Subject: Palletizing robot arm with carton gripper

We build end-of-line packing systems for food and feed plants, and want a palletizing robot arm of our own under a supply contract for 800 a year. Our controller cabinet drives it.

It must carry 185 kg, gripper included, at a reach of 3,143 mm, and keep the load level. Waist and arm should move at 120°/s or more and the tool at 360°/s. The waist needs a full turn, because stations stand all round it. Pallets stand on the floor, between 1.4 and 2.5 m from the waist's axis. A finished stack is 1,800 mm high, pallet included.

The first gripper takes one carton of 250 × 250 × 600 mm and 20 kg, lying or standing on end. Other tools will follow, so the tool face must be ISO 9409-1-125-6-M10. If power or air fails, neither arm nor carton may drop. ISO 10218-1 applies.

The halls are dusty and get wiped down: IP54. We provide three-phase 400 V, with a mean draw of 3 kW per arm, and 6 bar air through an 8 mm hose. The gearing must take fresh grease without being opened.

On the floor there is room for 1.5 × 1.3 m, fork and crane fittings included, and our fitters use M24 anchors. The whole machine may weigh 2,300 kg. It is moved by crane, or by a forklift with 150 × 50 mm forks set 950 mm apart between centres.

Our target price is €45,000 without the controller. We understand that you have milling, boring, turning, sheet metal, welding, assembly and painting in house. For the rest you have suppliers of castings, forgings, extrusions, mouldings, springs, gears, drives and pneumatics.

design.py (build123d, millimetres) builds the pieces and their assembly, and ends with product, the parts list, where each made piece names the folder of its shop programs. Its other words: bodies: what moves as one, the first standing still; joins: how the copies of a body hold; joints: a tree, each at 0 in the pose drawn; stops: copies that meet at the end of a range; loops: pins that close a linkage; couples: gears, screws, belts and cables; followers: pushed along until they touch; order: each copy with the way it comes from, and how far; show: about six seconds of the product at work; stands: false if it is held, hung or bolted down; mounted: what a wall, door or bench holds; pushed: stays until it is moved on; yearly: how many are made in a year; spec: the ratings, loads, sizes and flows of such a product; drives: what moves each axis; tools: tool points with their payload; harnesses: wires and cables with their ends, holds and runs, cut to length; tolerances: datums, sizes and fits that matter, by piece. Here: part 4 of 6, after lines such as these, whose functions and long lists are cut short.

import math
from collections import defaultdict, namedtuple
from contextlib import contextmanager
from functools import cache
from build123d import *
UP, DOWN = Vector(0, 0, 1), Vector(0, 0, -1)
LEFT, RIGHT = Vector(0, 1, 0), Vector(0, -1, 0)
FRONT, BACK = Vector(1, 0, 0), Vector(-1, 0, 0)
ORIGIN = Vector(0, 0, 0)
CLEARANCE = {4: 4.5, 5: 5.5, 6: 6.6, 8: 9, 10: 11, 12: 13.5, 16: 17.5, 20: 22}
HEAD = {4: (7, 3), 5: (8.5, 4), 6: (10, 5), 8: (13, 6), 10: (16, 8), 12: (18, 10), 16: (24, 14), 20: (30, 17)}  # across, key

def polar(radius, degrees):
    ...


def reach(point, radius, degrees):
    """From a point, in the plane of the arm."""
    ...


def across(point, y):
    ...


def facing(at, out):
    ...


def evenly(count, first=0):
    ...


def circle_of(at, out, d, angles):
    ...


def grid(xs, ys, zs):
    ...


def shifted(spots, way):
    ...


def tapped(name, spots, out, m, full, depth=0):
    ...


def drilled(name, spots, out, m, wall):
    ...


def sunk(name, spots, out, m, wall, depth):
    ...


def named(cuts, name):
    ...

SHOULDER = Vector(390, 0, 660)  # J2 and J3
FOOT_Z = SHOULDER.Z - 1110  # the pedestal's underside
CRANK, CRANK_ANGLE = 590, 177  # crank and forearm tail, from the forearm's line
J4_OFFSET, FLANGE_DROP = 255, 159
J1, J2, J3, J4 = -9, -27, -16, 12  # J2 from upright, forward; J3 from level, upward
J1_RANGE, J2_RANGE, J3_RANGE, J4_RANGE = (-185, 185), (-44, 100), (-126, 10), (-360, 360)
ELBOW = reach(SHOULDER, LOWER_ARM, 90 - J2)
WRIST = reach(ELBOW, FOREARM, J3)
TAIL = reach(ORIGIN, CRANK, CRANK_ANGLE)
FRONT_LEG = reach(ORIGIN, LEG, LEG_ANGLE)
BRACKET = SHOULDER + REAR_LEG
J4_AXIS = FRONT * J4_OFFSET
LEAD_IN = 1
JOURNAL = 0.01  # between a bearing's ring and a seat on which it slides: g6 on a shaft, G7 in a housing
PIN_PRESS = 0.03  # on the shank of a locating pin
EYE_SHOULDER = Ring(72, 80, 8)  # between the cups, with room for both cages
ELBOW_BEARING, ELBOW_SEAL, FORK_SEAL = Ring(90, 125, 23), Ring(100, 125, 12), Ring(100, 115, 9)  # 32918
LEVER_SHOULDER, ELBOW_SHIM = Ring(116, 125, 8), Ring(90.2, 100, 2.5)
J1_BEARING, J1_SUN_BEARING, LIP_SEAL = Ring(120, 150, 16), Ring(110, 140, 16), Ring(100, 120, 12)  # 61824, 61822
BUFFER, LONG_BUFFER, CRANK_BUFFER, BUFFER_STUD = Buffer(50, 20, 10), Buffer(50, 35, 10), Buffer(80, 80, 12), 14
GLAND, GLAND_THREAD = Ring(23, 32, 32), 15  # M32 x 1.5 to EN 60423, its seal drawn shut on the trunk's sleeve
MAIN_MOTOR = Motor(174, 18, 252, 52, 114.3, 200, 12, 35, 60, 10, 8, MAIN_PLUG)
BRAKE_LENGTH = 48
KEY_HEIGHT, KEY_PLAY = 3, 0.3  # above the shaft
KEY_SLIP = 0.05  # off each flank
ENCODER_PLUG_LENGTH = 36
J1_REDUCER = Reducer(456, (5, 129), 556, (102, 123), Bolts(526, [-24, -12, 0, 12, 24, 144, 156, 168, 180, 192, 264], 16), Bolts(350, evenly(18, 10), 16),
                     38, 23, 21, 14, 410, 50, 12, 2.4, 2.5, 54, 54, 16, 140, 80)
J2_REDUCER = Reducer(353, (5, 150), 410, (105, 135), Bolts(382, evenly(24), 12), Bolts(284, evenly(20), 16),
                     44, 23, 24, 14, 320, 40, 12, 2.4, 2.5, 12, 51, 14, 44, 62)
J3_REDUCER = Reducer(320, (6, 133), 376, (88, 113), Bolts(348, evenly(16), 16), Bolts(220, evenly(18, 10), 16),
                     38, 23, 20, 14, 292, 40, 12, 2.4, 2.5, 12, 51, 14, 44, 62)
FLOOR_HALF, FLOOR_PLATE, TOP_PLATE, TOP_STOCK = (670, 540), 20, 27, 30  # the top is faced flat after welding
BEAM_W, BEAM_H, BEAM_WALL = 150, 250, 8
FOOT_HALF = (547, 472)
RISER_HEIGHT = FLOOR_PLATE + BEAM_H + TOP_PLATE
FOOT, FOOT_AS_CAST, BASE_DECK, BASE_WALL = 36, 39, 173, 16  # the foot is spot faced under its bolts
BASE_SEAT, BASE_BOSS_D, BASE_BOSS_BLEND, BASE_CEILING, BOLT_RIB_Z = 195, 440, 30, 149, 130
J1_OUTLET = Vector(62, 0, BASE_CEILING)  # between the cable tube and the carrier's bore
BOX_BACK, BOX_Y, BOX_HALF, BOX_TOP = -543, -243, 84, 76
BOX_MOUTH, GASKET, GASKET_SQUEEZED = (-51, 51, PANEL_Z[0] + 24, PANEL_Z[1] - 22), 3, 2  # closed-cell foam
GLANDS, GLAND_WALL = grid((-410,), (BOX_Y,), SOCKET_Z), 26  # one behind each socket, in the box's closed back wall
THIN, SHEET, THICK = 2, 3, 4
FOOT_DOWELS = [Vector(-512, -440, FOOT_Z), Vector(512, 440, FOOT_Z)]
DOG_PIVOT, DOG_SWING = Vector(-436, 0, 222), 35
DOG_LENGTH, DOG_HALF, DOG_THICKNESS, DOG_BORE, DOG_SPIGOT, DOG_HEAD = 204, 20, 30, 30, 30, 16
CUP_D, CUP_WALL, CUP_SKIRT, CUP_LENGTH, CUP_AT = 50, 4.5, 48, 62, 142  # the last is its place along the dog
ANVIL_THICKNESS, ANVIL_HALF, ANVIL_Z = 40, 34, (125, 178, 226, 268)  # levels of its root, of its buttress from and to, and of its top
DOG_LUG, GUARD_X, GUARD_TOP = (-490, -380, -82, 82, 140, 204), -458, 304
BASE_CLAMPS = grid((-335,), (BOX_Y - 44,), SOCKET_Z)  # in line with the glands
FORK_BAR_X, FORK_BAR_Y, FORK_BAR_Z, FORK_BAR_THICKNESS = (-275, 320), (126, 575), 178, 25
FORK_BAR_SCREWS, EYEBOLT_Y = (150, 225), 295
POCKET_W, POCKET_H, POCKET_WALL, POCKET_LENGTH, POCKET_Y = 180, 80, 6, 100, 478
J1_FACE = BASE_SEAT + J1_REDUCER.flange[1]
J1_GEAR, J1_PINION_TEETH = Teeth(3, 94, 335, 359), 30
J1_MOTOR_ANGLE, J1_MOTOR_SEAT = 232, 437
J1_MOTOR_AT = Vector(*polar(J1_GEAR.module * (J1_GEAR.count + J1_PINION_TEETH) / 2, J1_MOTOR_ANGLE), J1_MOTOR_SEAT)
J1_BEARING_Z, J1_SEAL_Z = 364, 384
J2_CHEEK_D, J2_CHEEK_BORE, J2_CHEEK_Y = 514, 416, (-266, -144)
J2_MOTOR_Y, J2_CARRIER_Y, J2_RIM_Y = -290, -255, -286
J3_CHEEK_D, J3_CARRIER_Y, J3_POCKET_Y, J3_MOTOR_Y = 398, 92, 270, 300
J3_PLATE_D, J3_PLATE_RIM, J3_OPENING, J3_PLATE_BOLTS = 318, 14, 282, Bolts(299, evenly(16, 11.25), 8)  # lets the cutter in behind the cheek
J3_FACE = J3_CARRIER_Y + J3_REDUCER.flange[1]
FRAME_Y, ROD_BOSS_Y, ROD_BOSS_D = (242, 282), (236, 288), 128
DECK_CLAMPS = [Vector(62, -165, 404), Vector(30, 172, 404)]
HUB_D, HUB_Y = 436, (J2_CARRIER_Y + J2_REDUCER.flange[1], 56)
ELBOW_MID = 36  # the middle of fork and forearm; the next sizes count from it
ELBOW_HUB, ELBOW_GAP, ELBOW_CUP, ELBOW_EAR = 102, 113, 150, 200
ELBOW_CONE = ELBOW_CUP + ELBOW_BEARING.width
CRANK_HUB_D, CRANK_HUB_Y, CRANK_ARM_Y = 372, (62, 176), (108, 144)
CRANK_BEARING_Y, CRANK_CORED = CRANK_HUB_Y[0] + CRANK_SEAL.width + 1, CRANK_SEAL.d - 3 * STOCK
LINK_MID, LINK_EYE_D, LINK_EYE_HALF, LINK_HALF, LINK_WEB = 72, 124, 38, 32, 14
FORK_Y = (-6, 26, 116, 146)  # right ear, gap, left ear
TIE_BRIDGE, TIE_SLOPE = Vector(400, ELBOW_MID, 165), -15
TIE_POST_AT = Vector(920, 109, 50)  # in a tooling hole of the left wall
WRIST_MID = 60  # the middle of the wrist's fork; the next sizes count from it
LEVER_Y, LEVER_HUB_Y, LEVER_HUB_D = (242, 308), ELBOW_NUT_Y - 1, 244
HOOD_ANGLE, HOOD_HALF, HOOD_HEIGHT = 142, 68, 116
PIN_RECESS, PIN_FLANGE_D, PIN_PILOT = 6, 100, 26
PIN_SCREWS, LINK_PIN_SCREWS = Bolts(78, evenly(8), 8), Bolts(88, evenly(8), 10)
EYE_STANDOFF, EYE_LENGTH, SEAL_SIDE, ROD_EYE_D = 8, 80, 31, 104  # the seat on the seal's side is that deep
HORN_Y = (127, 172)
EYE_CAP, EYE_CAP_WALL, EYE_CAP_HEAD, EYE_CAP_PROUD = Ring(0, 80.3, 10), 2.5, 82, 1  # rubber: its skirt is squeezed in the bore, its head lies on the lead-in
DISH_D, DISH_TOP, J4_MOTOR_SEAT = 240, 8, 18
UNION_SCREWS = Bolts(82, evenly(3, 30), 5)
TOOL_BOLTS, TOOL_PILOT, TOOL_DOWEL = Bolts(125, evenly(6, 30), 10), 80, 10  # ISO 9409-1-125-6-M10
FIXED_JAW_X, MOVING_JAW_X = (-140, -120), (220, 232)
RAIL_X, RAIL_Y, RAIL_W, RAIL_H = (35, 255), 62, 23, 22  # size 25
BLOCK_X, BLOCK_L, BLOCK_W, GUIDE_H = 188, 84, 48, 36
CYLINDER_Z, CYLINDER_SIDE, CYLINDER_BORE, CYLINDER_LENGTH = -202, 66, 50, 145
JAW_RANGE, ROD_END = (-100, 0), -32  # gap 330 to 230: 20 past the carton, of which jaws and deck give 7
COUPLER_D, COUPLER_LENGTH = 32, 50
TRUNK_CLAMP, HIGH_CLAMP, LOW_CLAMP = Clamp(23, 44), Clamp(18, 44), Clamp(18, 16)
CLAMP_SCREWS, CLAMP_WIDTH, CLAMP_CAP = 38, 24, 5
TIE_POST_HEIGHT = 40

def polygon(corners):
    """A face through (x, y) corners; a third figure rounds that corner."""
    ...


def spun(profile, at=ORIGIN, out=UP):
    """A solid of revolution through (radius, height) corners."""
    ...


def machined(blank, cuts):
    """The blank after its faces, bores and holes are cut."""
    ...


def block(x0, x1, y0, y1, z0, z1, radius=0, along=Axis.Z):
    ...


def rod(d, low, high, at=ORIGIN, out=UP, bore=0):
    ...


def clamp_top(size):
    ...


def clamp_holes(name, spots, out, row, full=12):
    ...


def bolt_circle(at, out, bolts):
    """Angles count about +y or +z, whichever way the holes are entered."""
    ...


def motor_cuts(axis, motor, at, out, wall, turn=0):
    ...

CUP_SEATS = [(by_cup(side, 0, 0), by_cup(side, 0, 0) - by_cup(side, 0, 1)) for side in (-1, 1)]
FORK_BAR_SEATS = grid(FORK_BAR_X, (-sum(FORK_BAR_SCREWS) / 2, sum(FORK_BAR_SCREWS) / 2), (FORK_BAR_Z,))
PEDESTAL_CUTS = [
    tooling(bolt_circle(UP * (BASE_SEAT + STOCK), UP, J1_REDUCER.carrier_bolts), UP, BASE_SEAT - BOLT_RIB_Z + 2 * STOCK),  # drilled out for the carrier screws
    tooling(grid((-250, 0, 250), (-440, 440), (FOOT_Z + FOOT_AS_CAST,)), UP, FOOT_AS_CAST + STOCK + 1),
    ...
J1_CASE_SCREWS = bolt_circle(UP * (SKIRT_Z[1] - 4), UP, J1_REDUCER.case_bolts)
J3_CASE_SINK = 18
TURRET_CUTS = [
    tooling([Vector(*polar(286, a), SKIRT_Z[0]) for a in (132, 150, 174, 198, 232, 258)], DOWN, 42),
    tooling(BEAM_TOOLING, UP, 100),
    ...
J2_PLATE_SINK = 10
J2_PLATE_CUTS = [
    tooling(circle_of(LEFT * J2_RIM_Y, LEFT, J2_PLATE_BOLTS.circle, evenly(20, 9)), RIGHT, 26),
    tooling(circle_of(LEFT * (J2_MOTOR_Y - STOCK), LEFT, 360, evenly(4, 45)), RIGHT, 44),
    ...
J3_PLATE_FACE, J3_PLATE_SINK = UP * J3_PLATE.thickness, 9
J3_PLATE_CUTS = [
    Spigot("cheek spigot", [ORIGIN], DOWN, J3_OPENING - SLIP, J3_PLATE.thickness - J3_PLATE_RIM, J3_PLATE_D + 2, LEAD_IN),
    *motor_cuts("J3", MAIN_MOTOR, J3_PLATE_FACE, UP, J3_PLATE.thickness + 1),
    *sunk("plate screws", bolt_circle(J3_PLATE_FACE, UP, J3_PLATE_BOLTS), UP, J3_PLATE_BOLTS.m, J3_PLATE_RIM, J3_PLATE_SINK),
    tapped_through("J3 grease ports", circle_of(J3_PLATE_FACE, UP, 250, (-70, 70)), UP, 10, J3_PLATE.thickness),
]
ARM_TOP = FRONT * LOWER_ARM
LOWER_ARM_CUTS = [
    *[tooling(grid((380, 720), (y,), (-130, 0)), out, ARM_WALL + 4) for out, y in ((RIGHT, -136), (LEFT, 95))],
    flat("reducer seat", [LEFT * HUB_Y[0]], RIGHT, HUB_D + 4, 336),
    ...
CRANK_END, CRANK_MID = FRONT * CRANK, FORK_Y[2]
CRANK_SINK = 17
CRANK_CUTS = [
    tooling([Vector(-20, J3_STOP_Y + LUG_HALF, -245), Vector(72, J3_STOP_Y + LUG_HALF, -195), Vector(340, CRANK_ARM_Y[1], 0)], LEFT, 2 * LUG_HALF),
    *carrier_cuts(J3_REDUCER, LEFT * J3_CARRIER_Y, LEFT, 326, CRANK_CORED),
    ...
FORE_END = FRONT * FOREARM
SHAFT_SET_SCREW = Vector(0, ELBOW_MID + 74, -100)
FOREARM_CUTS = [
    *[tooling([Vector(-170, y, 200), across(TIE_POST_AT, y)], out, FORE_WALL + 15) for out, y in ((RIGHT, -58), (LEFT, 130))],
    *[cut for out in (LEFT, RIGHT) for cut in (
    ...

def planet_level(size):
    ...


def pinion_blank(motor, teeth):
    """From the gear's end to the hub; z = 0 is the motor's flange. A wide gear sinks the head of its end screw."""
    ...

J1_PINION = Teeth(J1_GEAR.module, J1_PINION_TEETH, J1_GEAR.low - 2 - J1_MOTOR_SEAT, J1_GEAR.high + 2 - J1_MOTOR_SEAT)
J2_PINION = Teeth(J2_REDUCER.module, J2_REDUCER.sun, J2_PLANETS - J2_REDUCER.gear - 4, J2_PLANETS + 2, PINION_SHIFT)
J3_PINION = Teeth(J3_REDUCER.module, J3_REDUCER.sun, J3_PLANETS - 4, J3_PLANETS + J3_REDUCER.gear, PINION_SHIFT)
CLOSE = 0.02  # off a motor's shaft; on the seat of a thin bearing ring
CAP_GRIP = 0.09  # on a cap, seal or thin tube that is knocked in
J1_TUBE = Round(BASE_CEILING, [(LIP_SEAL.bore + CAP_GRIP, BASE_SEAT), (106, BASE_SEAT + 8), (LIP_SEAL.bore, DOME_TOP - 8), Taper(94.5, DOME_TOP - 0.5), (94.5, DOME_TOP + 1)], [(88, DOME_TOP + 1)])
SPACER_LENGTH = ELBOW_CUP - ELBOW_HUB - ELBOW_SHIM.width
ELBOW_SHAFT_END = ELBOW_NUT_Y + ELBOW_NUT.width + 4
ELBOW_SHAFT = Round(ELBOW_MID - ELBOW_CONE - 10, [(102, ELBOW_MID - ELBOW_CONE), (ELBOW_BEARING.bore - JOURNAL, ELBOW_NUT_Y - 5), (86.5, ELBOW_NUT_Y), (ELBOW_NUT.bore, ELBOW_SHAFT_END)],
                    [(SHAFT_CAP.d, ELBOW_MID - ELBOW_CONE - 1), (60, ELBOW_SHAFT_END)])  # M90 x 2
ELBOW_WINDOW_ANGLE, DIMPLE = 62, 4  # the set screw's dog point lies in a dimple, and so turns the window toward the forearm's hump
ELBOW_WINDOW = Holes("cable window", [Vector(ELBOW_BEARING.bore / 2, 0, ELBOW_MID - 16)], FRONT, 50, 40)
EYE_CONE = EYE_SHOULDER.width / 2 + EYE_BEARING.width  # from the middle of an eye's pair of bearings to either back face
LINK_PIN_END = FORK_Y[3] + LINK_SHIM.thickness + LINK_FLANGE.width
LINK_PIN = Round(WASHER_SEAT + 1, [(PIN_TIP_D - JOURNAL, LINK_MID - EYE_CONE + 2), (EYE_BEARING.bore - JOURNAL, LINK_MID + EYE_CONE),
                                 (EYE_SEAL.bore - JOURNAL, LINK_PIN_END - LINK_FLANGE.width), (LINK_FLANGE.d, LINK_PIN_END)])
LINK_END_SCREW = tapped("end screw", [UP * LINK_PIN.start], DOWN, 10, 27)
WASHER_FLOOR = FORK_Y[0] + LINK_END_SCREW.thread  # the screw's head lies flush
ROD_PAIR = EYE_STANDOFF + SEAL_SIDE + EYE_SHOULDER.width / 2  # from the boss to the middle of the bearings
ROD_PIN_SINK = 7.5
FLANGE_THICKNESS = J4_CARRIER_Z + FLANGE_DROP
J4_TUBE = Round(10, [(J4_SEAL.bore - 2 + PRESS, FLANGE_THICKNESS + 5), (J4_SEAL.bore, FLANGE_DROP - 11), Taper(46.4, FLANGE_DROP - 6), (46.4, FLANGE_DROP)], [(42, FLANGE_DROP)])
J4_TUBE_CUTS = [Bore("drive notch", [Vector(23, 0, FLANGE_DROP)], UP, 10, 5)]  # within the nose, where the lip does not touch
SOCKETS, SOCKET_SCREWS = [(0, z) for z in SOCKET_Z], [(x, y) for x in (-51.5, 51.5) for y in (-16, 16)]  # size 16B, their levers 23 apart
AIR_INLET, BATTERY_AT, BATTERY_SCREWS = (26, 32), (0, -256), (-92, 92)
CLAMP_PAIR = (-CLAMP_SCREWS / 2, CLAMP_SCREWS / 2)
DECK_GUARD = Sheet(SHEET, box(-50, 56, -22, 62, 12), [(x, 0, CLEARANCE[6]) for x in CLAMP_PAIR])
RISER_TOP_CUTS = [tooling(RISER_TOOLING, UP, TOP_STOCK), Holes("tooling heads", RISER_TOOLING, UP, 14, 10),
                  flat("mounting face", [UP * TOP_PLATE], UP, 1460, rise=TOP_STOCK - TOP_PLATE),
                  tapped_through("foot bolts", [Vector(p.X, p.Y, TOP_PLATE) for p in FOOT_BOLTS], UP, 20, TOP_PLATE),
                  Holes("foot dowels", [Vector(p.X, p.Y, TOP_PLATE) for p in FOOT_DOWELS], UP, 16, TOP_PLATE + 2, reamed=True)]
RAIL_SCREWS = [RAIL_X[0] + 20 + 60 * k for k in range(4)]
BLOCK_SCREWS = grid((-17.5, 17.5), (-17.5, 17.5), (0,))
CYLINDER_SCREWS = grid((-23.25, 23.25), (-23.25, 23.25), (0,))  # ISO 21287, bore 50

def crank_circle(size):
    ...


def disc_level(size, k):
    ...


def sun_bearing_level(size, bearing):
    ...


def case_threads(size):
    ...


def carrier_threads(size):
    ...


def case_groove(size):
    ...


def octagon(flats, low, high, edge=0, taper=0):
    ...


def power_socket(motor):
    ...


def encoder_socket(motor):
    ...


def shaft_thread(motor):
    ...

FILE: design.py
def motor_rotor(motor):
    """Keyed shaft, magnet drum, brake disc and code disc."""
    half, shaft, end, brake = motor.square / 2, motor.shaft / 2 - CLOSE / 2, motor.body, motor.body - BRAKE_LENGTH
    with BuildPart() as rotor:
        add(spun([(0, -motor.shaft_length), (shaft - 1, -motor.shaft_length), (shaft, 1 - motor.shaft_length), (shaft, 24.1), (shaft + 4, 24.1), (shaft + 4, 42), (0.54 * half, 42),
                  (0.54 * half, brake - 24), (shaft + 4, brake - 24), (shaft + 4, brake - 6.1), (shaft, brake - 6.1), (shaft, end - 24), (0.7 * half, end - 24), (0.7 * half, end - 18),
                  (shaft, end - 18), (shaft, end + 2), (0.35 * half, end + 2), (0.35 * half, end + 4), (0, end + 4)]))
        add(block(0, shaft + KEY_HEIGHT, KEY_SLIP - motor.key / 2, motor.key / 2 - KEY_SLIP, 8 - motor.shaft_length, -14))
    return machined(rotor.part, [shaft_thread(motor)])


def motor_brake(motor):
    half, inner, end = motor.square / 2, motor.shaft / 2 + 4, motor.body
    return spun([(inner, end - BRAKE_LENGTH + 6), (0.8 * half, end - BRAKE_LENGTH + 6), (0.8 * half, end - 8), (inner, end - 8), (inner, end - 17.8), (0.72 * half, end - 17.8), (0.72 * half, end - 24.2), (inner, end - 24.2)])


def motor_encoder(motor):
    """The encoder's board with its read head."""
    with BuildPart() as board:
        add(rod(0.44 * motor.square, motor.body + 10, motor.body + 12))
        add(block(0.1 * motor.square, 0.18 * motor.square, -7, 7, motor.body + 5, motor.body + 10))
        add(block(-8, 8, -8, 8, motor.body + 12, motor.body + 14))
    return board.part


def motor_cap(motor):
    top, socket = motor.body + motor.cap, encoder_socket(motor)
    with BuildPart() as cap:
        add(octagon(motor.square - 4, motor.body, motor.body + motor.cap - 28, 4))
        add(octagon(0.62 * motor.square, motor.body + 2, top, 4, 5))
        add(block(-0.07 * motor.square, 0.07 * motor.square, -0.15 * motor.square, 0.15 * motor.square, top - 1, top + 1, 3))  # carries the rating plate
        add(block(0, socket.X, socket.Y - 11, socket.Y + 11, motor.body + 2, top - 2, 3))
        add(rod(12, 0, 9, socket, FRONT))
        with Locations(*circle_of(UP * (top - 28), UP, 0.84 * motor.square, evenly(4, 67.5))):
            add(cap_screw(5, 4))
        add(spun([(0, motor.body), (0.22 * motor.square, motor.body), (0.22 * motor.square, motor.body + 12), (0.2 * motor.square, motor.body + 12), (0.2 * motor.square, top - 4), (0, top - 4)]), mode=Mode.SUBTRACT)
    return cap.part


def power_plug(size):
    """An angled plug: its nut on z = 0, its cable leaving toward +x."""
    r = size.d / 2
    with BuildPart() as plug:
        add(rod(size.d, 0, 20))
        with BuildLine(Plane.XZ):
            FilletPolyline((0, 18), (0, size.standoff), (size.length - 14, size.standoff), radius=r - 1)
        with BuildSketch(Plane.XY.offset(18)):
            Circle(r - 3)
        sweep()
        add(spun([(0, -16), (r - 1.5, -16), (r - 1.5, -5), (r - 6, 0), (0, 0)], Vector(size.length, 0, size.standoff), FRONT))
        add(rod(size.thread, 0, 15), mode=Mode.SUBTRACT)
    return plug.part


def make_encoder_plug():
    return spun([(6, 0), (8.5, 0), (8.5, 12), (7.5, 13), (7.5, 28), (4.5, ENCODER_PLUG_LENGTH), (0, ENCODER_PLUG_LENGTH), (0, 10), (6, 10)])


def cord(groove):
    """An O-ring is squeezed by a fifth."""
    return groove.width / 0.8


def o_ring(groove):
    with BuildPart() as seal:
        with Locations(UP * groove.width / 2):
            Torus((groove.bore + groove.d) / 4, cord(groove) / 2)
    return seal.part


# ---------------------------------------------------------------- bought: bearings, seals, fasteners and fittings

def make_diamond_pin():
    """Relieved toward the pilot, so that it only sets the tool's angle. The head is g6 and the shank s6, for H7 holes"""
    head, shank, length = (TOOL_DOWEL - JOURNAL) / 2, (TOOL_DOWEL + PIN_PRESS) / 2, 2 * TOOL_DOWEL
    with BuildPart() as pin:
        add(spun([(0, 0), (head - LEAD_IN, 0), (head, LEAD_IN), (head, length / 2), (shank, length / 2), (shank, length - LEAD_IN), (shank - LEAD_IN, length), (0, length)]))
        with BuildSketch():
            Circle(TOOL_DOWEL)
            Polygon((4.5, 0), (0, 7), (-4.5, 0), (0, -7), mode=Mode.SUBTRACT)
        extrude(amount=TOOL_DOWEL, mode=Mode.SUBTRACT)
    return pin.part


def ring(size):
    return rod(size.d, 0, size.width, bore=size.bore)


def cone(size):
    """A tapered roller bearing's inner ring with its rollers; its back face lies on z = 0."""
    r, depth, w = size.bore / 2, (size.d - size.bore) / 2, size.width
    return spun([(r + 1, 0), (r + 0.72 * depth, 0), (r + 0.72 * depth, 0.2 * w), (r + 0.55 * depth, w), (r + 1, w), (r, w - 1), (r, 1)])


def cup(size):
    r, rim, depth, w = size.bore / 2 + 0.05, size.d / 2, (size.d - size.bore) / 2, size.width
    return spun([(r + 0.72 * depth, 0.2 * w), (rim, 0.2 * w), (rim, w - 1), (rim - 1, w), (r + 0.55 * depth, w)])


def race(size, outer):
    """One ring of a ball bearing; the inner one carries the balls."""
    middle, w, side = (size.bore + size.d) / 4, size.width, 1 if outer else -1
    rim, ball = (size.d if outer else size.bore) / 2, (size.d - size.bore) / 7
    with BuildPart() as body:
        add(spun([(rim - side, 0), (rim, 1), (rim, w - 1), (rim - side, w), (middle + side * 0.6 * ball, w), (middle + side * 0.6 * ball, 0)]))
        with Locations(UP * w / 2):
            Torus(middle, ball + 0.08 * outer, mode=Mode.SUBTRACT if outer else Mode.ADD)
    return body.part


def spherical_race(size, outer):
    """One ring of a spherical roller bearing; the inner one carries both rows of rollers."""
    r, rim, w = size.bore / 2, size.d / 2, size.width
    rib, track = r + (rim - r) / 4, rim - (rim - r) / 5
    with BuildPart() as body:
        if outer:
            add(spun([(rib, 0), (rim - 1, 0), (rim, 1), (rim, w - 1), (rim - 1, w), (rib, w)]))
        else:
            add(spun([(r + 1, 0), (rib, 0), (rib, 1), (rim, 1), (rim, w - 1), (rib, w - 1), (rib, w), (r + 1, w), (r, w - 1), (r, 1)]))
        with Locations(UP * w / 2):
            Sphere(track + 0.05 * outer, mode=Mode.SUBTRACT if outer else Mode.INTERSECT)
    return body.part


def lip_seal(size):
    r, outer, w = size.bore / 2, (size.d + CAP_GRIP) / 2, size.width
    return spun([(r + 1.5, 0), (outer, 0), (outer, w), (outer - 2, w), (outer - 2, 2), (r + 3, 2), (r + 2.5, w - 1), (r, w - 1), (r, w - 3)])


def locknut(size):
    """Slotted, with the collar that holds its nylon ring."""
    r, w = size.d / 2, size.width
    with BuildPart() as nut:
        add(spun([(size.bore / 2, 0), (r - 4, 0), (r, 2), (r, 0.65 * w), (r - 4, 0.65 * w), (r - 4, w, 1.5), (size.bore / 2, w)]))
        with PolarLocations(r, 4):
            Box(6, 8, 3 * w, mode=Mode.SUBTRACT)
    return nut.part


def end_cap(size):
    """Its rubber rim as it lies in the bore."""
    r, w = (size.d + CAP_GRIP) / 2, size.width
    return spun([(r - 3, 0), (r - 0.6, 0), (r, 1), (r, w, 1), (0, w), (0, w - 2.5), (r - 3, w - 2.5)])


def cap_screw(m, length):
    head, key = HEAD[m]
    with BuildPart() as screw:
        add(spun([(0, -length), (m / 2 - 0.5, -length), (m / 2, 0.5 - length), (m / 2, 0), (head / 2, 0), (head / 2, 0.9 * m), (head / 2 - 0.1 * m, m), (0, m)]))
        with BuildSketch(Plane.XY.offset(m)):
            RegularPolygon(key / 2, 6, major_radius=False)
        extrude(amount=-0.55 * m, mode=Mode.SUBTRACT)
    return screw.part


def hexagon(flats, low, high, bore=0):
    with BuildPart() as body:
        with BuildSketch(Plane.XY.offset(low)):
            RegularPolygon(flats / 2, 6, major_radius=False)
            if bore:
                Circle(bore / 2, mode=Mode.SUBTRACT)
        extrude(amount=high - low)
    return body.part


def set_screw(m, length):
    with BuildPart() as screw:
        add(spun([(0, -length), (m / 2 - 2, -length), (m / 2, 2 - length), (m / 2, 0), (0, 0)]))
        add(hexagon(m / 2, -m / 2, 0), mode=Mode.SUBTRACT)
    return screw.part


def make_shaft_set_screw():
    """M12 x 30 with a dog point."""
    with BuildPart() as screw:
        add(set_screw(12, 24))
        add(rod(8.5, -30, -23))
    return screw.part


def dowel(d, length):
    return spun([(0, 0), (d / 2 - 1, 0), (d / 2, 1), (d / 2, length - 1), (d / 2 - 1, length), (0, length)])


def make_eyebolt():
    with BuildPart() as eyebolt:
        add(spun([(0, -30), (9, -30), (10, -29), (10, 0), (20, 0), (20, 6), (9, 14), (0, 14)]))
        with Locations(Plane.YZ * Pos(0, 38)):
            Torus(28, 8)
    return eyebolt.part


def make_grease_nipple():
    with BuildPart() as nipple:
        add(spun([(0, -8), (5, -8), (5, 0), (2.5, 5), (2.5, 8), (3.3, 10), (2, 13), (0, 13)]))
        add(hexagon(11, 0, 5))
    return nipple.part


def buffer(size):
    return spun([(0, -BUFFER_STUD), (size.m / 2, -BUFFER_STUD), (size.m / 2, 0), (size.d / 2, 0), (size.d / 2, size.height, 4), (0, size.height)])


def make_cable_gland():
    """Thread, sealing washer, body and dome nut."""
    with BuildPart() as gland:
        add(spun([(0, -GLAND_THREAD), (GLAND.d / 2, -GLAND_THREAD), (GLAND.d / 2, 0), (20, 0), (20, 2), (17, 2), (17, GLAND.width, 4), (0, GLAND.width)]))
        for low, high in ((2, 8), (12, 24)):
            add(hexagon(36, low, high))
        add(rod(GLAND.bore, -GLAND_THREAD, GLAND.width), mode=Mode.SUBTRACT)
        add(rod(GLAND.bore + 3, -GLAND_THREAD, GLAND.width / 2), mode=Mode.SUBTRACT)
    return gland.part


def cable_clamp(size):
    """A padded block clamp, its bore along y."""
    with BuildPart() as clamp:
        add(block(-CLAMP_SCREWS / 2 - 7, CLAMP_SCREWS / 2 + 7, -CLAMP_WIDTH / 2, CLAMP_WIDTH / 2, 0, clamp_top(size), 4))
        r, w = size.bore / 2, CLAMP_WIDTH / 2
        add(spun([(0, -w), (r + 2, -w), (r, 3 - w), (r, w - 3), (r + 2, w), (0, w)], UP * size.height, LEFT), mode=Mode.SUBTRACT)
        with Locations(*(FRONT * x for x in CLAMP_PAIR)):
            Cylinder(CLEARANCE[6] / 2, 200, mode=Mode.SUBTRACT)
    return clamp.part


def make_tie_mount():
    with BuildPart() as mount:
        add(block(-9.5, 9.5, -9.5, 9.5, 0, 1.5, 2))
        add(block(-5, 5, -2.5, 2.5, 1, 5))
        add(block(-3, 3, -3, 3, 1.5, 3.5), mode=Mode.SUBTRACT)
    return mount.part


def make_tie_post():
    """Its stem is pushed into a hole."""
    with BuildPart() as post:
        add(spun([(0, -12), (3.4, -12), (4 + CAP_GRIP / 2, -11), (4 + CAP_GRIP / 2, 0), (10, 0), (10, 2), (7, 4), (7, TIE_POST_HEIGHT), (0, TIE_POST_HEIGHT)]))
        add(block(-3, 3, -8, 8, TIE_POST_HEIGHT - 5, TIE_POST_HEIGHT - 2.5), mode=Mode.SUBTRACT)
    return post.part


def cable_bush(tube):
    """Lines the mouth of a tube."""
    r = (tube.inside[-1][0] + CAP_GRIP) / 2
    return spun([(r - 2, -16), (r - 0.6, -16), (r, -15), (r, 0), (r + 5, 0), (r + 5, 3, 1), (r - 2, 3, 2.5)])


def make_window_liner():
    """Covers the edges of the elbow shaft's window, and stays below the shaft's skin."""
    with BuildPart() as liner:
        add(rod(ELBOW_WINDOW.d, -ELBOW_WINDOW.depth, 0, ELBOW_WINDOW.spots[0], FRONT, ELBOW_WINDOW.d - 6))
        add(rod(ELBOW_BEARING.bore - 1, ELBOW_SHAFT.start, ELBOW_SHAFT_END, bore=ELBOW_SHAFT.inside[-1][0] - 3), mode=Mode.INTERSECT)
        fillet([e for e in liner.edges() if e.geom_type != GeomType.LINE and math.hypot((e @ 0.3).Y, (e @ 0.3).Z - ELBOW_WINDOW.spots[0].Z) < ELBOW_WINDOW.d / 2 - 2.9], 1.5)
    return liner.part


def make_panel_socket():
    """With a locking lever round each end."""
    with BuildPart() as socket:
        add(block(-63, 63, -28.5, 28.5, -36, -20, 4))
        add(block(-58, 58, -25, 25, -37, -19, 2), mode=Mode.SUBTRACT)
        add(block(-16, 16, -30, 30, -37, -19), mode=Mode.SUBTRACT)
        for x in (-24, 24):
            add(rod(7, -27, 27, Vector(x, 0, -24.5), LEFT))
        add(block(-57, 57, -22, 22, -4, 0, 4))
        add(block(-45, 45, -21, 21, -29, -4, 5))
        add(block(-41, 41, -17, 17, -29, -16, 3), mode=Mode.SUBTRACT)
        add(block(-42, 42, -17, 17, 0, 14, 3))
        with Locations(*SOCKET_SCREWS):
            Cylinder(CLEARANCE[4] / 2, 10, mode=Mode.SUBTRACT)
    return socket.part


def make_battery_box():
    with BuildPart() as case:
        add(block(-8, 8, -100, 100, -4, 0, 4))
        add(block(-38, 38, -84, 84, -42, 0, 8))
        add(rod(20, 0, 8))
        with Locations(*((0, y) for y in BATTERY_SCREWS)):
            Cylinder(CLEARANCE[4] / 2, 10, mode=Mode.SUBTRACT)
    return case.part


def make_air_inlet():
    with BuildPart() as inlet:
        add(rod(16, -20, 18, bore=6))
        add(hexagon(19, -6, 0, 6))
    return inlet.part


def make_rotary_union_stator():
    with BuildPart() as stator:
        add(spun([(15, 0), (48, 0), (48, 6), (26, 6), (26, 34, 3), (0, 34), (0, 28), (20, 28), (20, 6), (15, 6)]))
    return machined(stator.part, [drilled("screws", bolt_circle(UP * 6, UP, UNION_SCREWS), UP, UNION_SCREWS.m, 6)])


def make_rotary_union_rotor():
    """Its lug lies in the cable tube's notch."""
    r = J4_TUBE.inside[0][0] / 2 - 0.1
    with BuildPart() as rotor:
        add(spun([(0, -45), (r - 1, -45), (r, -44), (r, -1), (14.95, -1), (14.95, 6.1), (19.9, 6.1), (19.9, 27.9), (0, 27.9)]))
        add(block(r - 3, r + 4, -4.3, 4.3, -DISH_TOP - J4_TUBE_CUTS[0].depth, -1))
    return rotor.part


# ---------------------------------------------------------------- bought: the gripper's units

RAIL_SINK = 9
BLOCK_THREADS = tapped("carriage screws", shifted(BLOCK_SCREWS, UP * GUIDE_H), UP, 6, 10, 11)
CYLINDER_THREADS = tapped("jaw screws", CYLINDER_SCREWS, UP, 8, 18)
ROD_TIP = ROD_END - FIXED_JAW_X[0]
ROD_THREAD = tapped("push rod", [UP * ROD_TIP], UP, 10, 18)
SENSOR_THREADS = tapped("bracket screws", grid((0,), (0, 25), (0,)), DOWN, 4, 10)
PISTON_Z, PISTON = -20 - JAW_RANGE[1], 16
CYLINDER_PORTS = grid((0,), (CYLINDER_SIDE / 2,), (-24, 14 - CYLINDER_LENGTH))
PORT_D, PORT_PITCH, PORT_DEPTH = 9.73, 0.907, 6  # G1/8
FITTING_HEIGHT, PILOT_PORT = 26, Vector(16, 0, 14)
VALVE_PORTS = grid((38,), (12, -12), (18,))
COUPLER_THREAD = tapped("push rod", [UP * COUPLER_LENGTH], UP, 10, 18)


def rail_section(play=0):
    half = RAIL_W / 2 + play
    side = [(half, -play), (half, 8 + play), (half - 3, 11 + play), (half - 3, 14 - play), (half, 17 - play), (half, RAIL_H + play)]
    return polygon(side + [(-y, z) for y, z in reversed(side)])


def make_guide_rail():
    with BuildPart() as rail:
        with BuildSketch(Plane.YZ.offset(RAIL_X[0])):
            add(rail_section())
        extrude(amount=RAIL_X[1] - RAIL_X[0])
    return machined(rail.part, sunk("screws", grid(RAIL_SCREWS, (0,), (RAIL_H,)), UP, 6, RAIL_H, RAIL_SINK))


def make_guide_block():
    with BuildPart() as runner:
        add(block(-BLOCK_L / 2, BLOCK_L / 2, -BLOCK_W / 2, BLOCK_W / 2, 5.5, GUIDE_H, 2, Axis.X))
        with BuildSketch(Plane.YZ):
            add(rail_section(0.04))
        extrude(amount=BLOCK_L, both=True, mode=Mode.SUBTRACT)
    return machined(runner.part, [BLOCK_THREADS])


def make_cylinder_barrel():
    """z = 0 is its front face; the ports look toward +y, and the two jaw switches lie on +x."""
    half = CYLINDER_SIDE / 2
    with BuildPart() as barrel:
        add(block(-half, half, -half, half, -CYLINDER_LENGTH, 0, 8))
        for spot in CYLINDER_PORTS:
            add(rod(PORT_D, -PORT_DEPTH - 1, 0, spot, LEFT), mode=Mode.SUBTRACT)
        add(block(half, half + 5, -4, 4, -125, -25))
        for y in (-12, 12):
            add(block(-half, 3 - half, y - 3, y + 3, -CYLINDER_LENGTH, 0), mode=Mode.SUBTRACT)
        add(rod(CYLINDER_BORE, PISTON_Z - PISTON + JAW_RANGE[0], PISTON_Z + JAW_RANGE[1]), mode=Mode.SUBTRACT)
        add(rod(20.1, -30, 0), mode=Mode.SUBTRACT)
    return machined(barrel.part, [CYLINDER_THREADS])


def make_cylinder_rod():
    r = CYLINDER_BORE / 2 - 0.05
    return machined(spun([(0, PISTON_Z - PISTON), (r, PISTON_Z - PISTON), (r, PISTON_Z), (10, PISTON_Z), (10, ROD_TIP), (0, ROD_TIP)]), [ROD_THREAD])


def make_floating_joint():
    """Its stud goes into the piston rod; it lets the jaw tilt and shift without bending that rod."""
    with BuildPart() as joint:
        add(rod(10, -15, 1))
        add(hexagon(17, 0, 8))
        add(spun([(0, 8), (COUPLER_D / 2, 8, 2), (COUPLER_D / 2, 32, 2), (0, 32)]))
        add(hexagon(19, 32, COUPLER_LENGTH))
    return machined(joint.part, [COUPLER_THREAD])


def air_fitting(d):
    """Screwed into a port at z = 0, with a push-in mouth on top; on +x a second mouth, or a throttle's knob."""
    with BuildPart() as fitting:
        add(rod(PORT_D, -PORT_DEPTH, 1))
        add(hexagon(d + 1, 0, 6))
        add(spun([(0, 6), (d / 2, 6), (d / 2, FITTING_HEIGHT, 1), (0, FITTING_HEIGHT)]))
        add(rod(9, -PILOT_PORT.X, 0, PILOT_PORT, FRONT))
    return fitting.part


def make_jaw_valve():
    with BuildPart() as valve:
        add(block(-38, 38, -25, 25, 0, 31, 3))
        for spot in VALVE_PORTS:
            add(rod(PORT_D, -PORT_DEPTH - 1, 0, spot, FRONT), mode=Mode.SUBTRACT)
            add(rod(13, 0, 12, Vector(-38, spot.Y, spot.Z), BACK))
        with Locations((-22, 0), (22, 0)):
            Cylinder(CLEARANCE[4] / 2, 80, mode=Mode.SUBTRACT)
    return valve.part


JUNCTION_GLANDS = [(-34, 18), (-8, 18), (20, 50), (-24, 50)]


def make_junction_box():
    with BuildPart() as case:
        add(block(-23, 23, -50, 50, 0, 145, 6, Axis.X))
        add(block(-20, 20, -47, 47, 3, 142, 4, Axis.X), mode=Mode.SUBTRACT)
        add(block(-13, -12, -51, 51, -1, 146) - block(-13, -12, -49, 49, 1, 144, 5, Axis.X), mode=Mode.SUBTRACT)  # the lid's seam
        add(block(-8, 8, -64, 64, 0, 3, 4))
        for y, z in JUNCTION_GLANDS:
            add(rod(15, 0, 14, Vector(23, y, z), FRONT))
        with Locations((0, -57), (0, 57)):
            Cylinder(CLEARANCE[4] / 2, 10, mode=Mode.SUBTRACT)
    return case.part


def make_carton_sensor():
    return machined(block(-12, 12, -8, 36, 0, 16, 3), [SENSOR_THREADS])


# ---------------------------------------------------------------- where the links stand

def link_at(point, elevation=0):
    return TURRET * Pos(point) * Rot(0, -elevation, 0)


def on(frame, at, out=UP, turn=0):
    return frame * facing(at, out).location * Rot(0, 0, turn)


def point(frame, *at):
    return [round(v, 4) for v in (frame * Pos(*at or (0, 0, 0))).position]


def way(frame, direction=UP):
    return [round(v, 7) for v in (frame * Pos(direction)).position - frame.position]


FLOOR = Location()
BASE = Pos(0, 0, RISER_HEIGHT - FOOT_Z)
TURRET = BASE * Rot(0, 0, J1)
ARM = link_at(SHOULDER, 90 - J2)
CRANK_AT = link_at(SHOULDER, J3 + CRANK_ANGLE)
REAR_LINK = link_at(reach(SHOULDER, CRANK, J3 + CRANK_ANGLE), 90 - J2)

FORE = link_at(ELBOW, J3)
LEVER = link_at(ELBOW)
LOWER_ROD = link_at(BRACKET, 90 - J2)
UPPER_ROD = link_at(ELBOW + FRONT_LEG, J3)
HAND = link_at(WRIST)
TOOL = HAND * Pos(J4_OFFSET, 0, -FLANGE_DROP) * Rot(0, 0, J4)
PANEL = on(BASE, Vector(BOX_BACK - GASKET_SQUEEZED - THICK, BOX_Y, 0), FRONT)
HOOD = on(LEVER, LEFT * LEVER_HUB_Y, LEFT, -HOOD_ANGLE)
OVER = Rot(180, 0, 0)

# ---------------------------------------------------------------- assembly, step by step

# Cap screws are class 12.9; every screw and plain nut but the earth stud's goes in with medium thread lock.
# The J3 plate and the support shaft's flange close grease chambers, and are bedded in flange sealant; the glands go in with thread sealant.
# Each reducer's grease goes in at a nipple on its motor's side and leaves at a plug on the far side: in the pedestal,
# the lower arm's hub, the crank and the tool flange. The plugs beside the nipples are vents.

places, bodies, order = defaultdict(list), defaultdict(list), [[]]
joins, joints, couples = [], [], []


def place(piece, body, where):
    places[piece].append(where)
    bodies[body].append(name := f"{piece}-{len(places[piece])}")
    return name


def put(copies, frame, direction=UP, travel=150):
    order[-1].append({"put": copies, "from": way(frame, direction), "travel": travel})
    return copies


def fit(piece, body, where, direction=UP, travel=150, **joined):
    """One step: a copy comes from a direction of its own axes, and is joined (press=, snap=, weld=, glue=) to what is there."""
    [copy] = put([place(piece, body, where)], where, direction, travel)
    joins.extend([copy, other, kind] for kind, others in joined.items() for other in ([others] if isinstance(others, str) else others))
    return copy


def bolt(body, frame, holes, grip, length, pick=slice(None)):
    """Cap screws into tapped holes, through work of that thickness."""
    return put([place(f"Screw M{holes.thread}x{length}", body, on(frame, spot + holes.out * grip, holes.out)) for spot in holes.spots[pick]], frame, holes.out, length + 5)


@contextmanager
def aside(name, frame, *moves):
    """A sub-assembly that is built on a bench; its moves lead from its place outward."""
    order.append([])
    yield
    steps = order.pop()
    order[-1] += [{"group": name, "steps": steps}, {"put": ["@" + name], "path": [way(frame, move) for move in moves]}]


@contextmanager
def through_the_foot():
    """These pieces come up inside the pedestal, and then go straight to their seats."""
    order.append([])
    yield
    steps = order.pop()
    order[-1] += [{"put": step["put"], "path": [[100 * v for v in step["from"]], way(BASE, DOWN * 600)]} for step in steps]


def hinge(name, parent, child, frame, **more):
    joints.append({"name": name, "type": "hinge", "on": parent, "moves": child, "at": point(frame), "axis": way(frame), **more})


def fit_bearing(kind, where, shaft_body, housing_body, housing, rings=("cone", "cup"), direction=DOWN):
    _, outer = put([place(f"{kind} {rings[0]}", shaft_body, where), place(f"{kind} {rings[1]}", housing_body, where)], where, direction, 90)
    joins.append([outer, housing, "press"])


def meshed(driver_angle, direction, driver_teeth, teeth):
    """How a gear is turned that lies in that direction from its mate."""
    return direction + 180 - 180 / teeth + (direction - driver_angle) * driver_teeth / teeth


def fit_reducer(axis, size, carrier, turn, carrier_body, case_body, sense=1, direction=UP, way_in=260, sun_level=0, sun_bearing=None):
    """The case stands turned on the carrier, and turns on it with the joint (sense 1) or against it. Gives the angle of the input gear."""
    name, spin = axis + " reducer ", size.pins * turn
    case, travel = carrier * Rot(0, 0, turn), next(joint["range"] for joint in joints if joint["name"] == axis)
    parts = [place(name + "carrier", carrier_body, carrier), place(name + "case", case_body, case)]
    parts += [place(name + "bearing", case_body, case * Pos(0, 0, z)) for z in (size.output - size.bearing, size.output + 2 * size.disc + 2)]
    for k, spot in enumerate(circle_of(ORIGIN, UP, crank_circle(size), evenly(3)), 1):
        planet = f"{axis} planet {k}"
        parts.append(place(name + "planet", planet, on(carrier, spot, UP, spin)))
        hinge(planet, carrier_body, planet, carrier * Pos(spot + UP * size.output))
        couples.append({"follows": planet, "drive": axis, "ratio": sense * size.pins, "between": [parts[-1], parts[axis in ("J1", "J2")]], "unit": True})
    for k in (0, 1):
        disc, centre = f"{axis} disc {k + 1}", Vector(*polar(size.throw, spin + 180 * k), disc_level(size, k))
        parts.append(place(name + "disc", disc, on(carrier, centre, UP, 180 * k)))
        hinge(disc, f"{axis} planet 1", disc, carrier * Pos(centre + FRONT * crank_circle(size) / 2), range=sorted(-sense * size.pins * v for v in travel))
        couples.append({"follows": disc, "drive": f"{axis} planet 1", "ratio": -1, "between": [parts[-1], name + "planet-1"], "unit": True})
    sun = meshed(spin, 180, size.planet, size.sun)
    if sun_bearing:
        foot = carrier * Pos(0, 0, sun_bearing_level(size, sun_bearing))
        parts += [place(axis + " sun bearing outer", carrier_body, foot), place(axis + " sun bearing inner", axis + " sun", foot)]
        parts.append(place(name + "sun", axis + " sun", on(carrier, DOWN * sun_level, UP, sun)))
        hinge(axis + " sun", case_body, axis + " sun", carrier * Pos(0, 0, planet_level(size)))
        couples.append({"follows": axis + " sun", "drive": axis, "ratio": -sense * (1 + size.pins * size.planet / size.sun), "between": [parts[-1], name + "planet-1"], "unit": True})
    with aside(axis + " reducer", carrier, direction * way_in):
        put(parts, carrier)
        fit(axis + " case O-ring", case_body, case * Pos(0, 0, size.flange[1] - case_groove(size).width))
        fit({"J2": "J2 carrier", "J4": "Flange"}.get(axis, "Carrier") + " O-ring", carrier_body, carrier, DOWN)
    return sun


def fit_centre_gear(axis, housing_body, level):
    """The sun stands on its own bearing in the reducer. The upper bearing is pressed on the sun, and floats in the housing, which slides over it."""
    sun = places[axis + " reducer sun"][0]
    fit(axis + " centre gear", axis + " sun", sun, press=axis + " reducer sun-1")
    inner, _ = put([place(f"{axis} gear bearing {part}", body, sun * Pos(0, 0, level)) for part, body in (("inner", axis + " sun"), ("outer", housing_body))], sun, UP, 90)
    joins.append([inner, axis + " reducer sun-1", "press"])


motors = {}


def fit_motor(axis, kind, motor, body, where, spin, teeth, end_screw, drive, mate, ratio):
    """The motor takes its pinion on the bench and goes in with it."""
    rotor, shaft = axis + " rotor", where * Rot(0, 0, spin)
    head = teeth.low + (motor.end_screw + 2) * (len(pinion_blank(motor, teeth).inside) > 2)
    with aside(axis + " motor", where, UP * 220):
        parts = put([place(f"{kind} rotor", rotor, shaft)] + [place(f"{kind} {part}", body, where) for part in ("stator", "winding", "brake", "encoder", "cap")], where)
        fit(kind + " O-ring", body, where, DOWN)
        gear_copy = fit(axis + " pinion", rotor, shaft, DOWN)
        bolt(rotor, shaft, shaft_thread(motor), -head - motor.shaft_length, end_screw)
    bolt(body, where, motor_cuts(axis, motor, ORIGIN, UP, 0)[1], motor.flange, 35 if motor.m == 12 else 25)
    power = fit(kind + " plug", body, on(where, power_socket(motor), FRONT, -90), travel=25)
    signal = fit("Encoder plug", body, on(where, encoder_socket(motor), FRONT), travel=20)
    hinge(rotor, body, rotor, where)
    couples.append({"follows": rotor, "drive": drive, "ratio": ratio, "between": [gear_copy, mate]})
    motors[axis] = {"by": [parts[1], parts[0]], "cap": parts[-1], "power": power, "signal": signal, "at": where}


def fit_grease_ports(body, ports):
    fit("Grease nipple", body, ports[0], travel=20)
    fit("Drain plug", body, ports[1], travel=20)


def mouths(frame, cuts, name):
    return [on(frame, spot, cut.out) for cut in cuts if cut.name.startswith(name) for spot in cut.spots]


def fill_eye(middle, pin_body, eye_body, eye, bearing="Eye bearing", spacer="Eye spacer", back=EYE_CONE):
    """A bearing from each side against the bore's shoulder, with the preload spacer between the cones."""
    fit_bearing(bearing, middle * Pos(0, 0, -back), pin_body, eye_body, eye)
    fit(spacer, pin_body, middle * Pos(0, 0, -EYE_SHOULDER.width / 2), travel=70)
    fit_bearing(bearing, middle * Pos(0, 0, back) * OVER, pin_body, eye_body, eye)


def fit_link_pin(pin, body, frame, cuts):
    fit("Link shim", body, pin * Pos(0, 0, FORK_Y[3]), travel=30)
    fit("Link pin", body, pin, travel=170)
    fit("Link washer", body, pin, DOWN, 30)
    bolt(body, pin, LINK_END_SCREW, LINK_PIN.start - WASHER_FLOOR, 30)
    bolt(body, frame, named(cuts, "link pin screws"), LINK_PIN_END - FORK_Y[3], 30)


def fit_rod_pin(boss_face, body):
    fit("Rod pin", body, boss_face, travel=40)
    bolt(body, boss_face, tapped("pin", bolt_circle(DOWN * PIN_RECESS, UP, PIN_SCREWS), UP, PIN_SCREWS.m, 24), 2 * PIN_RECESS - ROD_PIN_SINK, 25)


def fill_rod_eye(boss_face, pin_body, rod_body, eye):
    fill_eye(boss_face * Pos(0, 0, ROD_PAIR), pin_body, rod_body, eye)
    fit("Eye seal", rod_body, boss_face * Pos(0, 0, EYE_STANDOFF + 1), DOWN, 30, press=eye)


def close_rod_eye(boss_face, pin_body, rod_body, eye):
    fit("Eye locknut", pin_body, boss_face * Pos(0, 0, ROD_PAIR + EYE_CONE), travel=40)
    fit("Eye cap", rod_body, boss_face * Pos(0, 0, EYE_STANDOFF + EYE_LENGTH + EYE_CAP_PROUD - EYE_CAP.width), travel=20, snap=eye)


clamps = {}
CLAMP_KINDS = {"Trunk clamp": (TRUNK_CLAMP, 70), "High clamp": (HIGH_CLAMP, 70), "Low clamp": (LOW_CLAMP, 40)}


def fit_clamps(kind, body, spots, cover=None):
    """Clamps by the names of their holds; a cover (piece, sheet, place) goes on under the same screws."""
    size, length = CLAMP_KINDS[kind]
    for name, where in spots.items():
        clamps[name] = {"by": fit(kind, body, where, travel=30), "at": point(where, UP * size.height), "along": way(where, LEFT)}
    if cover:
        put([place(cover[0], body, cover[2])], where, UP, 40)
    for where in spots.values():
        bolt(body, where, clamp_holes("clamp", [ORIGIN], UP, FRONT), clamp_top(size) + (cover[1].thickness if cover else 0), length)


# The riser, MIG welded.
floor_plate = fit("Riser floor plate", "base", FLOOR)
BEAM_Z = FLOOR_PLATE + BEAM_H / 2
side_beams = [fit("Riser side beam", "base", Rot(0, 0, a) * Pos(0, BEAM_W / 2 - FOOT_HALF[1], BEAM_Z), weld=floor_plate) for a in (0, 180)]
cross_beams = [fit("Riser cross beam", "base", Rot(0, 0, a) * Pos(0, BEAM_W / 2 - FOOT_HALF[0], BEAM_Z), travel=300, weld=[floor_plate, *side_beams]) for a in (90, 270)]
RISER_DECK = Pos(0, 0, RISER_HEIGHT - TOP_PLATE)
riser_top = fit("Riser top plate", "base", RISER_DECK, weld=side_beams + cross_beams)

# The pedestal and J1.
hinge("J1", "base", "turret", BASE * Pos(0, 0, BASE_SEAT + J1_REDUCER.output), range=[v - J1 for v in J1_RANGE])
with aside("pedestal", BASE, UP * 300):
    fit("Pedestal", "base", BASE)
    fit("J1 cable tube", "base", BASE, press="Pedestal-1")
    j1_sun = fit_reducer("J1", J1_REDUCER, BASE * Pos(0, 0, BASE_SEAT), J1, "base", "turret", sun_level=BASE_SEAT, sun_bearing=J1_SUN_BEARING)
    bolt("base", BASE * Pos(0, 0, BASE_SEAT), carrier_threads(J1_REDUCER), BASE_SEAT - BOLT_RIB_Z, 90)
    fit_centre_gear("J1", "turret", J1_BEARING_Z)
    fit("Drain plug", "base", on(BASE, J1_OUTLET, DOWN), travel=20)
    with through_the_foot():
        glands = [{"by": fit("Cable gland", "base", on(BASE, spot, FRONT)), "at": point(BASE, spot + FRONT * 0.75 * GLAND.width), "along": way(BASE, FRONT)} for spot in GLANDS]
        fit_clamps("Trunk clamp", "base", {name: on(BASE, spot, LEFT, 90) for name, spot in zip(("base low", "base high"), BASE_CLAMPS)})
    for spot in FORK_BAR_SEATS:
        bar = on(BASE, across(spot, 0), UP, 180 * (spot.Y < 0))
        fit("Fork pocket", "base", bar * Pos(0, POCKET_Y, FORK_BAR_THICKNESS + POCKET_H / 2), weld=fit("Fork bar", "base", bar, LEFT, 250))
        fit("Eyebolt", "base", bar * Pos(0, EYEBOLT_Y, FORK_BAR_THICKNESS))
    bolt("base", BASE, named(PEDESTAL_CUTS, "fork bar screws"), FORK_BAR_THICKNESS, 45)
bolt("base", RISER_DECK, named(RISER_TOP_CUTS, "foot bolts"), FOOT, 60)
for spot in FOOT_DOWELS:  # once the reamer has been run through both pieces
    fit("Dowel 16", "base", BASE * Pos(spot + DOWN * 20), press=[riser_top, "Pedestal-1"])

BRACKET_PIN = on(TURRET, across(BRACKET, ROD_BOSS_Y[1]), LEFT)
with aside("turret", TURRET, UP * 300):
    fit("Turret", "turret", TURRET)
    fit_rod_pin(BRACKET_PIN, "turret")
bolt("turret", places["J1 reducer case"][0], case_threads(J1_REDUCER), J1_CASE_SCREWS[0].Z - J1_FACE, 40)
fit("Lip seal", "turret", on(TURRET, UP * (J1_SEAL_Z + LIP_SEAL.width), DOWN), DOWN, 40, press="Turret-1")
for piece, holes in (("Buffer", "J2 buffers"), ("Crank buffer", "J3 buffers")):
    for where in mouths(TURRET, TURRET_CUTS, holes):
        fit(piece, "turret", where, travel=30)
fit_grease_ports("turret", mouths(TURRET, TURRET_CUTS, "J1 grease"))
fit("Drain plug", "turret", mouths(TURRET, TURRET_CUTS, "J1 side plug")[0], travel=20)
fit("Waist cable bush", "base", BASE * Pos(0, 0, J1_TUBE.outside[-1][1]), travel=30, press="J1 cable tube-1")
fit("J3 plate", "turret", on(TURRET, across(SHOULDER, J3_POCKET_Y), LEFT))
bolt("turret", TURRET, named(TURRET_CUTS, "J3 plate screws"), J3_PLATE_RIM - J3_PLATE_SINK, 20)
fit_grease_ports("turret", mouths(places["J3 plate"][0], J3_PLATE_CUTS, "J3 grease"))

DOG = BASE * Pos(DOG_PIVOT)
dog_stops = []
for at, out in CUP_SEATS:  # the screw slides back through the anvil as its cup folds
    dog_stops.append(fit("Crush cup", "base", on(BASE, at, out), travel=20))
    bolt("base", BASE, tapped("cup", [at + out * CUP_SKIRT], -out, 8, CUP_LENGTH - CUP_SKIRT), CUP_SKIRT + ANVIL_THICKNESS, 100)
fit("Stop dog", "stop dog", DOG, UP, 20)
fit("Dog pin", "base", DOG)
bolt("base", BASE, named(PEDESTAL_CUTS, "dog screw"), DOG_SPIGOT + DOG_THICKNESS + DOG_HEAD, 100)
fit("Stop guard", "base", on(BASE, Vector(GUARD_X, 0, GUARD_TOP), DOWN), DOWN)
for holes in (cut for cut in PEDESTAL_CUTS if cut.name == "guard screws"):
    bolt("base", BASE, holes, SHEET, 12)
hinge("stop dog", "base", "stop dog", DOG, range=[-DOG_SWING, DOG_SWING])
fit_clamps("Trunk clamp", "turret", {"deck right": on(TURRET, DECK_CLAMPS[0])})
fit_clamps("Trunk clamp", "turret", {"deck left": on(TURRET, DECK_CLAMPS[1])}, ("Deck guard", DECK_GUARD, on(TURRET, DECK_CLAMPS[1] + UP * clamp_top(TRUNK_CLAMP))))
fit_motor("J1", "Main motor", MAIN_MOTOR, "turret", on(TURRET, J1_MOTOR_AT, UP, J1_MOTOR_ANGLE), meshed(j1_sun - J1, J1_MOTOR_ANGLE, J1_GEAR.count, J1_PINION.count) - J1_MOTOR_ANGLE,
          J1_PINION, 50, "J1 sun", "J1 centre gear-1", -J1_GEAR.count / J1_PINION.count)

# J3: its reducer comes in through the open right cheek, the crank with the rear link from above.
# The controller keeps J2 + J3 between -70 and +75. Buffers are met 2 degrees past that, and 2 degrees past each end of J2 and of J3.
# Squeezed by half, a crank buffer takes 2.4 kJ at 125 kN; J3 brings 2.2 kJ with 185 kg at full speed. The thin pads of J2 and the elbow
# cushion an overrun that the brakes are already stopping. After a crash buffers are replaced.
hinge("J2", "turret", "lower arm", on(ARM, LEFT * HUB_Y[0], LEFT), range=[v - J2 for v in J2_RANGE], after={"J3": -26 - J3})
hinge("J3", "turret", "crank", on(CRANK_AT, LEFT * J3_CARRIER_Y, RIGHT), range=[v - J3 for v in J3_RANGE], after={"J2": 58 - J2})
J3_CARRIER = on(CRANK_AT, LEFT * J3_CARRIER_Y, LEFT)
j3_sun = fit_reducer("J3", J3_REDUCER, J3_CARRIER, J3 + CRANK_ANGLE, "crank", "turret", direction=DOWN, way_in=520)
bolt("turret", places["J3 reducer case"][0], case_threads(J3_REDUCER), J3_MOTOR_Y - J3_FACE - J3_CASE_SINK, 100)
LINK_PINS = [(on(CRANK_AT, CRANK_END, LEFT), "crank", CRANK_AT, CRANK_CUTS), (on(FORE, TAIL, LEFT), "forearm", FORE, FOREARM_CUTS)]
hinge("crank pin", "crank", "rear link", LINK_PINS[0][0] * Pos(0, 0, LINK_MID))
with aside("crank", TURRET, RIGHT * 100, UP * 700):
    fit("Crank", "crank", CRANK_AT)
    fit_bearing("Crank bearing", on(CRANK_AT, LEFT * CRANK_BEARING_Y, LEFT), "lower arm", "crank", "Crank-1", ("inner", "outer"), UP)
    fit("Crank seal", "crank", on(CRANK_AT, LEFT * CRANK_HUB_Y[0], LEFT), DOWN, 30, press="Crank-1")
    fit("Drain plug", "crank", mouths(CRANK_AT, CRANK_CUTS, "J3 grease")[0] * Pos(0, 0, -1), travel=20)
    with aside("rear link", CRANK_AT, FRONT * 300):
        fit("Rear link", "rear link", REAR_LINK)
        for pin, body, _, _ in LINK_PINS:
            fill_eye(pin * Pos(0, 0, LINK_MID), body, "rear link", "Rear link-1")
            for turn in (FLOOR, OVER):
                fit("Eye seal", "rear link", pin * Pos(0, 0, LINK_MID) * turn * Pos(0, 0, 1 - LINK_EYE_HALF), DOWN, 30, press="Rear link-1")
            fit("Link spacer", body, pin, DOWN, 40)
    fit_link_pin(*LINK_PINS[0])
bolt("crank", J3_CARRIER, carrier_threads(J3_REDUCER), J3_CARRIER_Y - CRANK_HUB_Y[0] - CRANK_SINK, 35)

# J2: the lower arm is slung in from above, and the rest follows through the right cheek.
ELBOW_SIDES = [on(ARM, across(ARM_TOP, ELBOW_MID), out) for out in (RIGHT, LEFT)]
with aside("lower arm", TURRET, reach(ORIGIN, 700, 60)):
    fit("Lower arm", "lower arm", ARM)
    for ear in ELBOW_SIDES:
        fit("Fork seal", "lower arm", ear * Pos(0, 0, ELBOW_GAP + 2), press="Lower arm-1")
    for piece, holes in (("Long buffer", "front buffers"), ("Buffer", "back buffers")):
        for where in mouths(ARM, LOWER_ARM_CUTS, holes):
            fit(piece, "lower arm", where, travel=30)
    for where in mouths(ARM, LOWER_ARM_CUTS, "J2 grease"):
        fit("Drain plug", "lower arm", where, travel=20)  # flush, to pass the stops
    for pair in zip(mouths(ARM, LOWER_ARM_CUTS, "elbow grease inlet"), mouths(ARM, LOWER_ARM_CUTS, "elbow grease outlet")):
        fit_grease_ports("lower arm", pair)
fit("Support shaft", "lower arm", on(ARM, ORIGIN, LEFT), DOWN, 380)  # it floats in the crank's bearing
bolt("lower arm", ARM, named(LOWER_ARM_CUTS, "support shaft screws"), 14, 30)
J2_CARRIER = on(TURRET, across(SHOULDER, J2_CARRIER_Y), LEFT)
j2_sun = fit_reducer("J2", J2_REDUCER, J2_CARRIER, J2 - 90, "turret", "lower arm", direction=DOWN)
bolt("lower arm", ARM, named(LOWER_ARM_CUTS, "reducer screws"), J2_REDUCER.flange[1] - J2_REDUCER.flange[0], 50)
fit("J2 plate", "turret", link_at(SHOULDER), RIGHT)
bolt("turret", TURRET, named(TURRET_CUTS, "J2 plate screws"), J2_CHEEK_Y[0] - J2_RIM_Y - J2_PLATE_SINK, 35)
for where in mouths(TURRET, TURRET_CUTS, "J2 plate dowels"):  # once the reamer has been run through both pieces
    fit("Dowel 16", "turret", where * Pos(0, 0, -21), travel=50, press=["Turret-1", "J2 plate-1"])
bolt("turret", J2_CARRIER, carrier_threads(J2_REDUCER), J2_CARRIER_Y - J2_MOTOR_Y, 60)
fit("Grease nipple", "turret", mouths(link_at(SHOULDER), J2_PLATE_CUTS, "J2 grease")[0], travel=20)
fit_motor("J2", "Main motor", MAIN_MOTOR, "turret", on(TURRET, across(SHOULDER, J2_MOTOR_Y), RIGHT, -90), 90 - j2_sun,
          J2_PINION, 130, "J2 planet 1", "J2 reducer planet-1", J2_REDUCER.planet / J2_REDUCER.sun)
fit_motor("J3", "Main motor", MAIN_MOTOR, "turret", on(TURRET, across(SHOULDER, J3_MOTOR_Y), LEFT, 90), j3_sun - J3 - CRANK_ANGLE - 90,
          J3_PINION, 60, "J3 planet 1", "J3 reducer planet-1", -J3_REDUCER.planet / J3_REDUCER.sun - 1 / J3_REDUCER.pins)

# The elbow; the pin in the forearm's tail closes the drive loop.
hinge("elbow", "lower arm", "forearm", ELBOW_SIDES[1])
put([place("Forearm", "forearm", FORE)], ARM, FRONT, 400)
tie_post = place("Tie post", "forearm", on(FORE, TIE_POST_AT, RIGHT))
order[-1].append({"put": [tie_post], "path": [way(FORE, move) for move in (RIGHT * 59, reach(ORIGIN, 114, TIE_SLOPE), UP * 160)]})  # through the last window
joins.append([tie_post, "Forearm-1", "press"])
for ear in ELBOW_SIDES:
    fit("Elbow shim", "forearm", ear * Pos(0, 0, ELBOW_HUB))  # sets the preload
    fit("Elbow spacer", "forearm", ear * Pos(0, 0, ELBOW_HUB + ELBOW_SHIM.width))
    fit_bearing("Elbow bearing", ear * Pos(0, 0, ELBOW_CONE) * OVER, "forearm", "lower arm", "Lower arm-1")
ELBOW_AXLE = on(FORE, ORIGIN, LEFT, -ELBOW_WINDOW_ANGLE)
with aside("elbow shaft", ELBOW_AXLE, DOWN * 540):
    fit("Window liner", "forearm", ELBOW_AXLE, FRONT, 40, glue=fit("Elbow shaft", "forearm", ELBOW_AXLE))
    fit("Shaft cap", "forearm", ELBOW_AXLE * Pos(0, 0, ELBOW_SHAFT.inside[0][1]) * OVER, travel=20, press="Elbow shaft-1")
fit("Shaft set screw", "forearm", on(FORE, Vector(0, SHAFT_SET_SCREW.Y, DIMPLE - ELBOW_BEARING.bore / 2 - 30), DOWN), travel=60)
fit("Elbow cap", "lower arm", ELBOW_SIDES[0] * Pos(0, 0, ELBOW_EAR), press="Lower arm-1")
fit("Elbow shim", "forearm", ELBOW_SIDES[1] * Pos(0, 0, ELBOW_CONE))  # lines the lever up with the rods
fit("Elbow spacer", "forearm", ELBOW_SIDES[1] * Pos(0, 0, ELBOW_CONE + ELBOW_SHIM.width + SPACER_LENGTH) * OVER, DOWN)
fit("Elbow seal", "lower arm", ELBOW_SIDES[1] * Pos(0, 0, ELBOW_EAR - 2) * OVER, DOWN, press="Lower arm-1")
fit_link_pin(*LINK_PINS[1])

# The wrist with J4.
HORN_PIN = on(HAND, across(FRONT_LEG, HORN_Y[1]), LEFT)
J4_CARRIER, UNION = TOOL * Pos(0, 0, FLANGE_THICKNESS), on(HAND, J4_AXIS + UP * DISH_TOP)
WRIST_SIDES = [on(FORE, across(FORE_END, WRIST_MID), out) for out in (LEFT, RIGHT)]
hinge("wrist pivot", "forearm", "wrist", WRIST_SIDES[0])
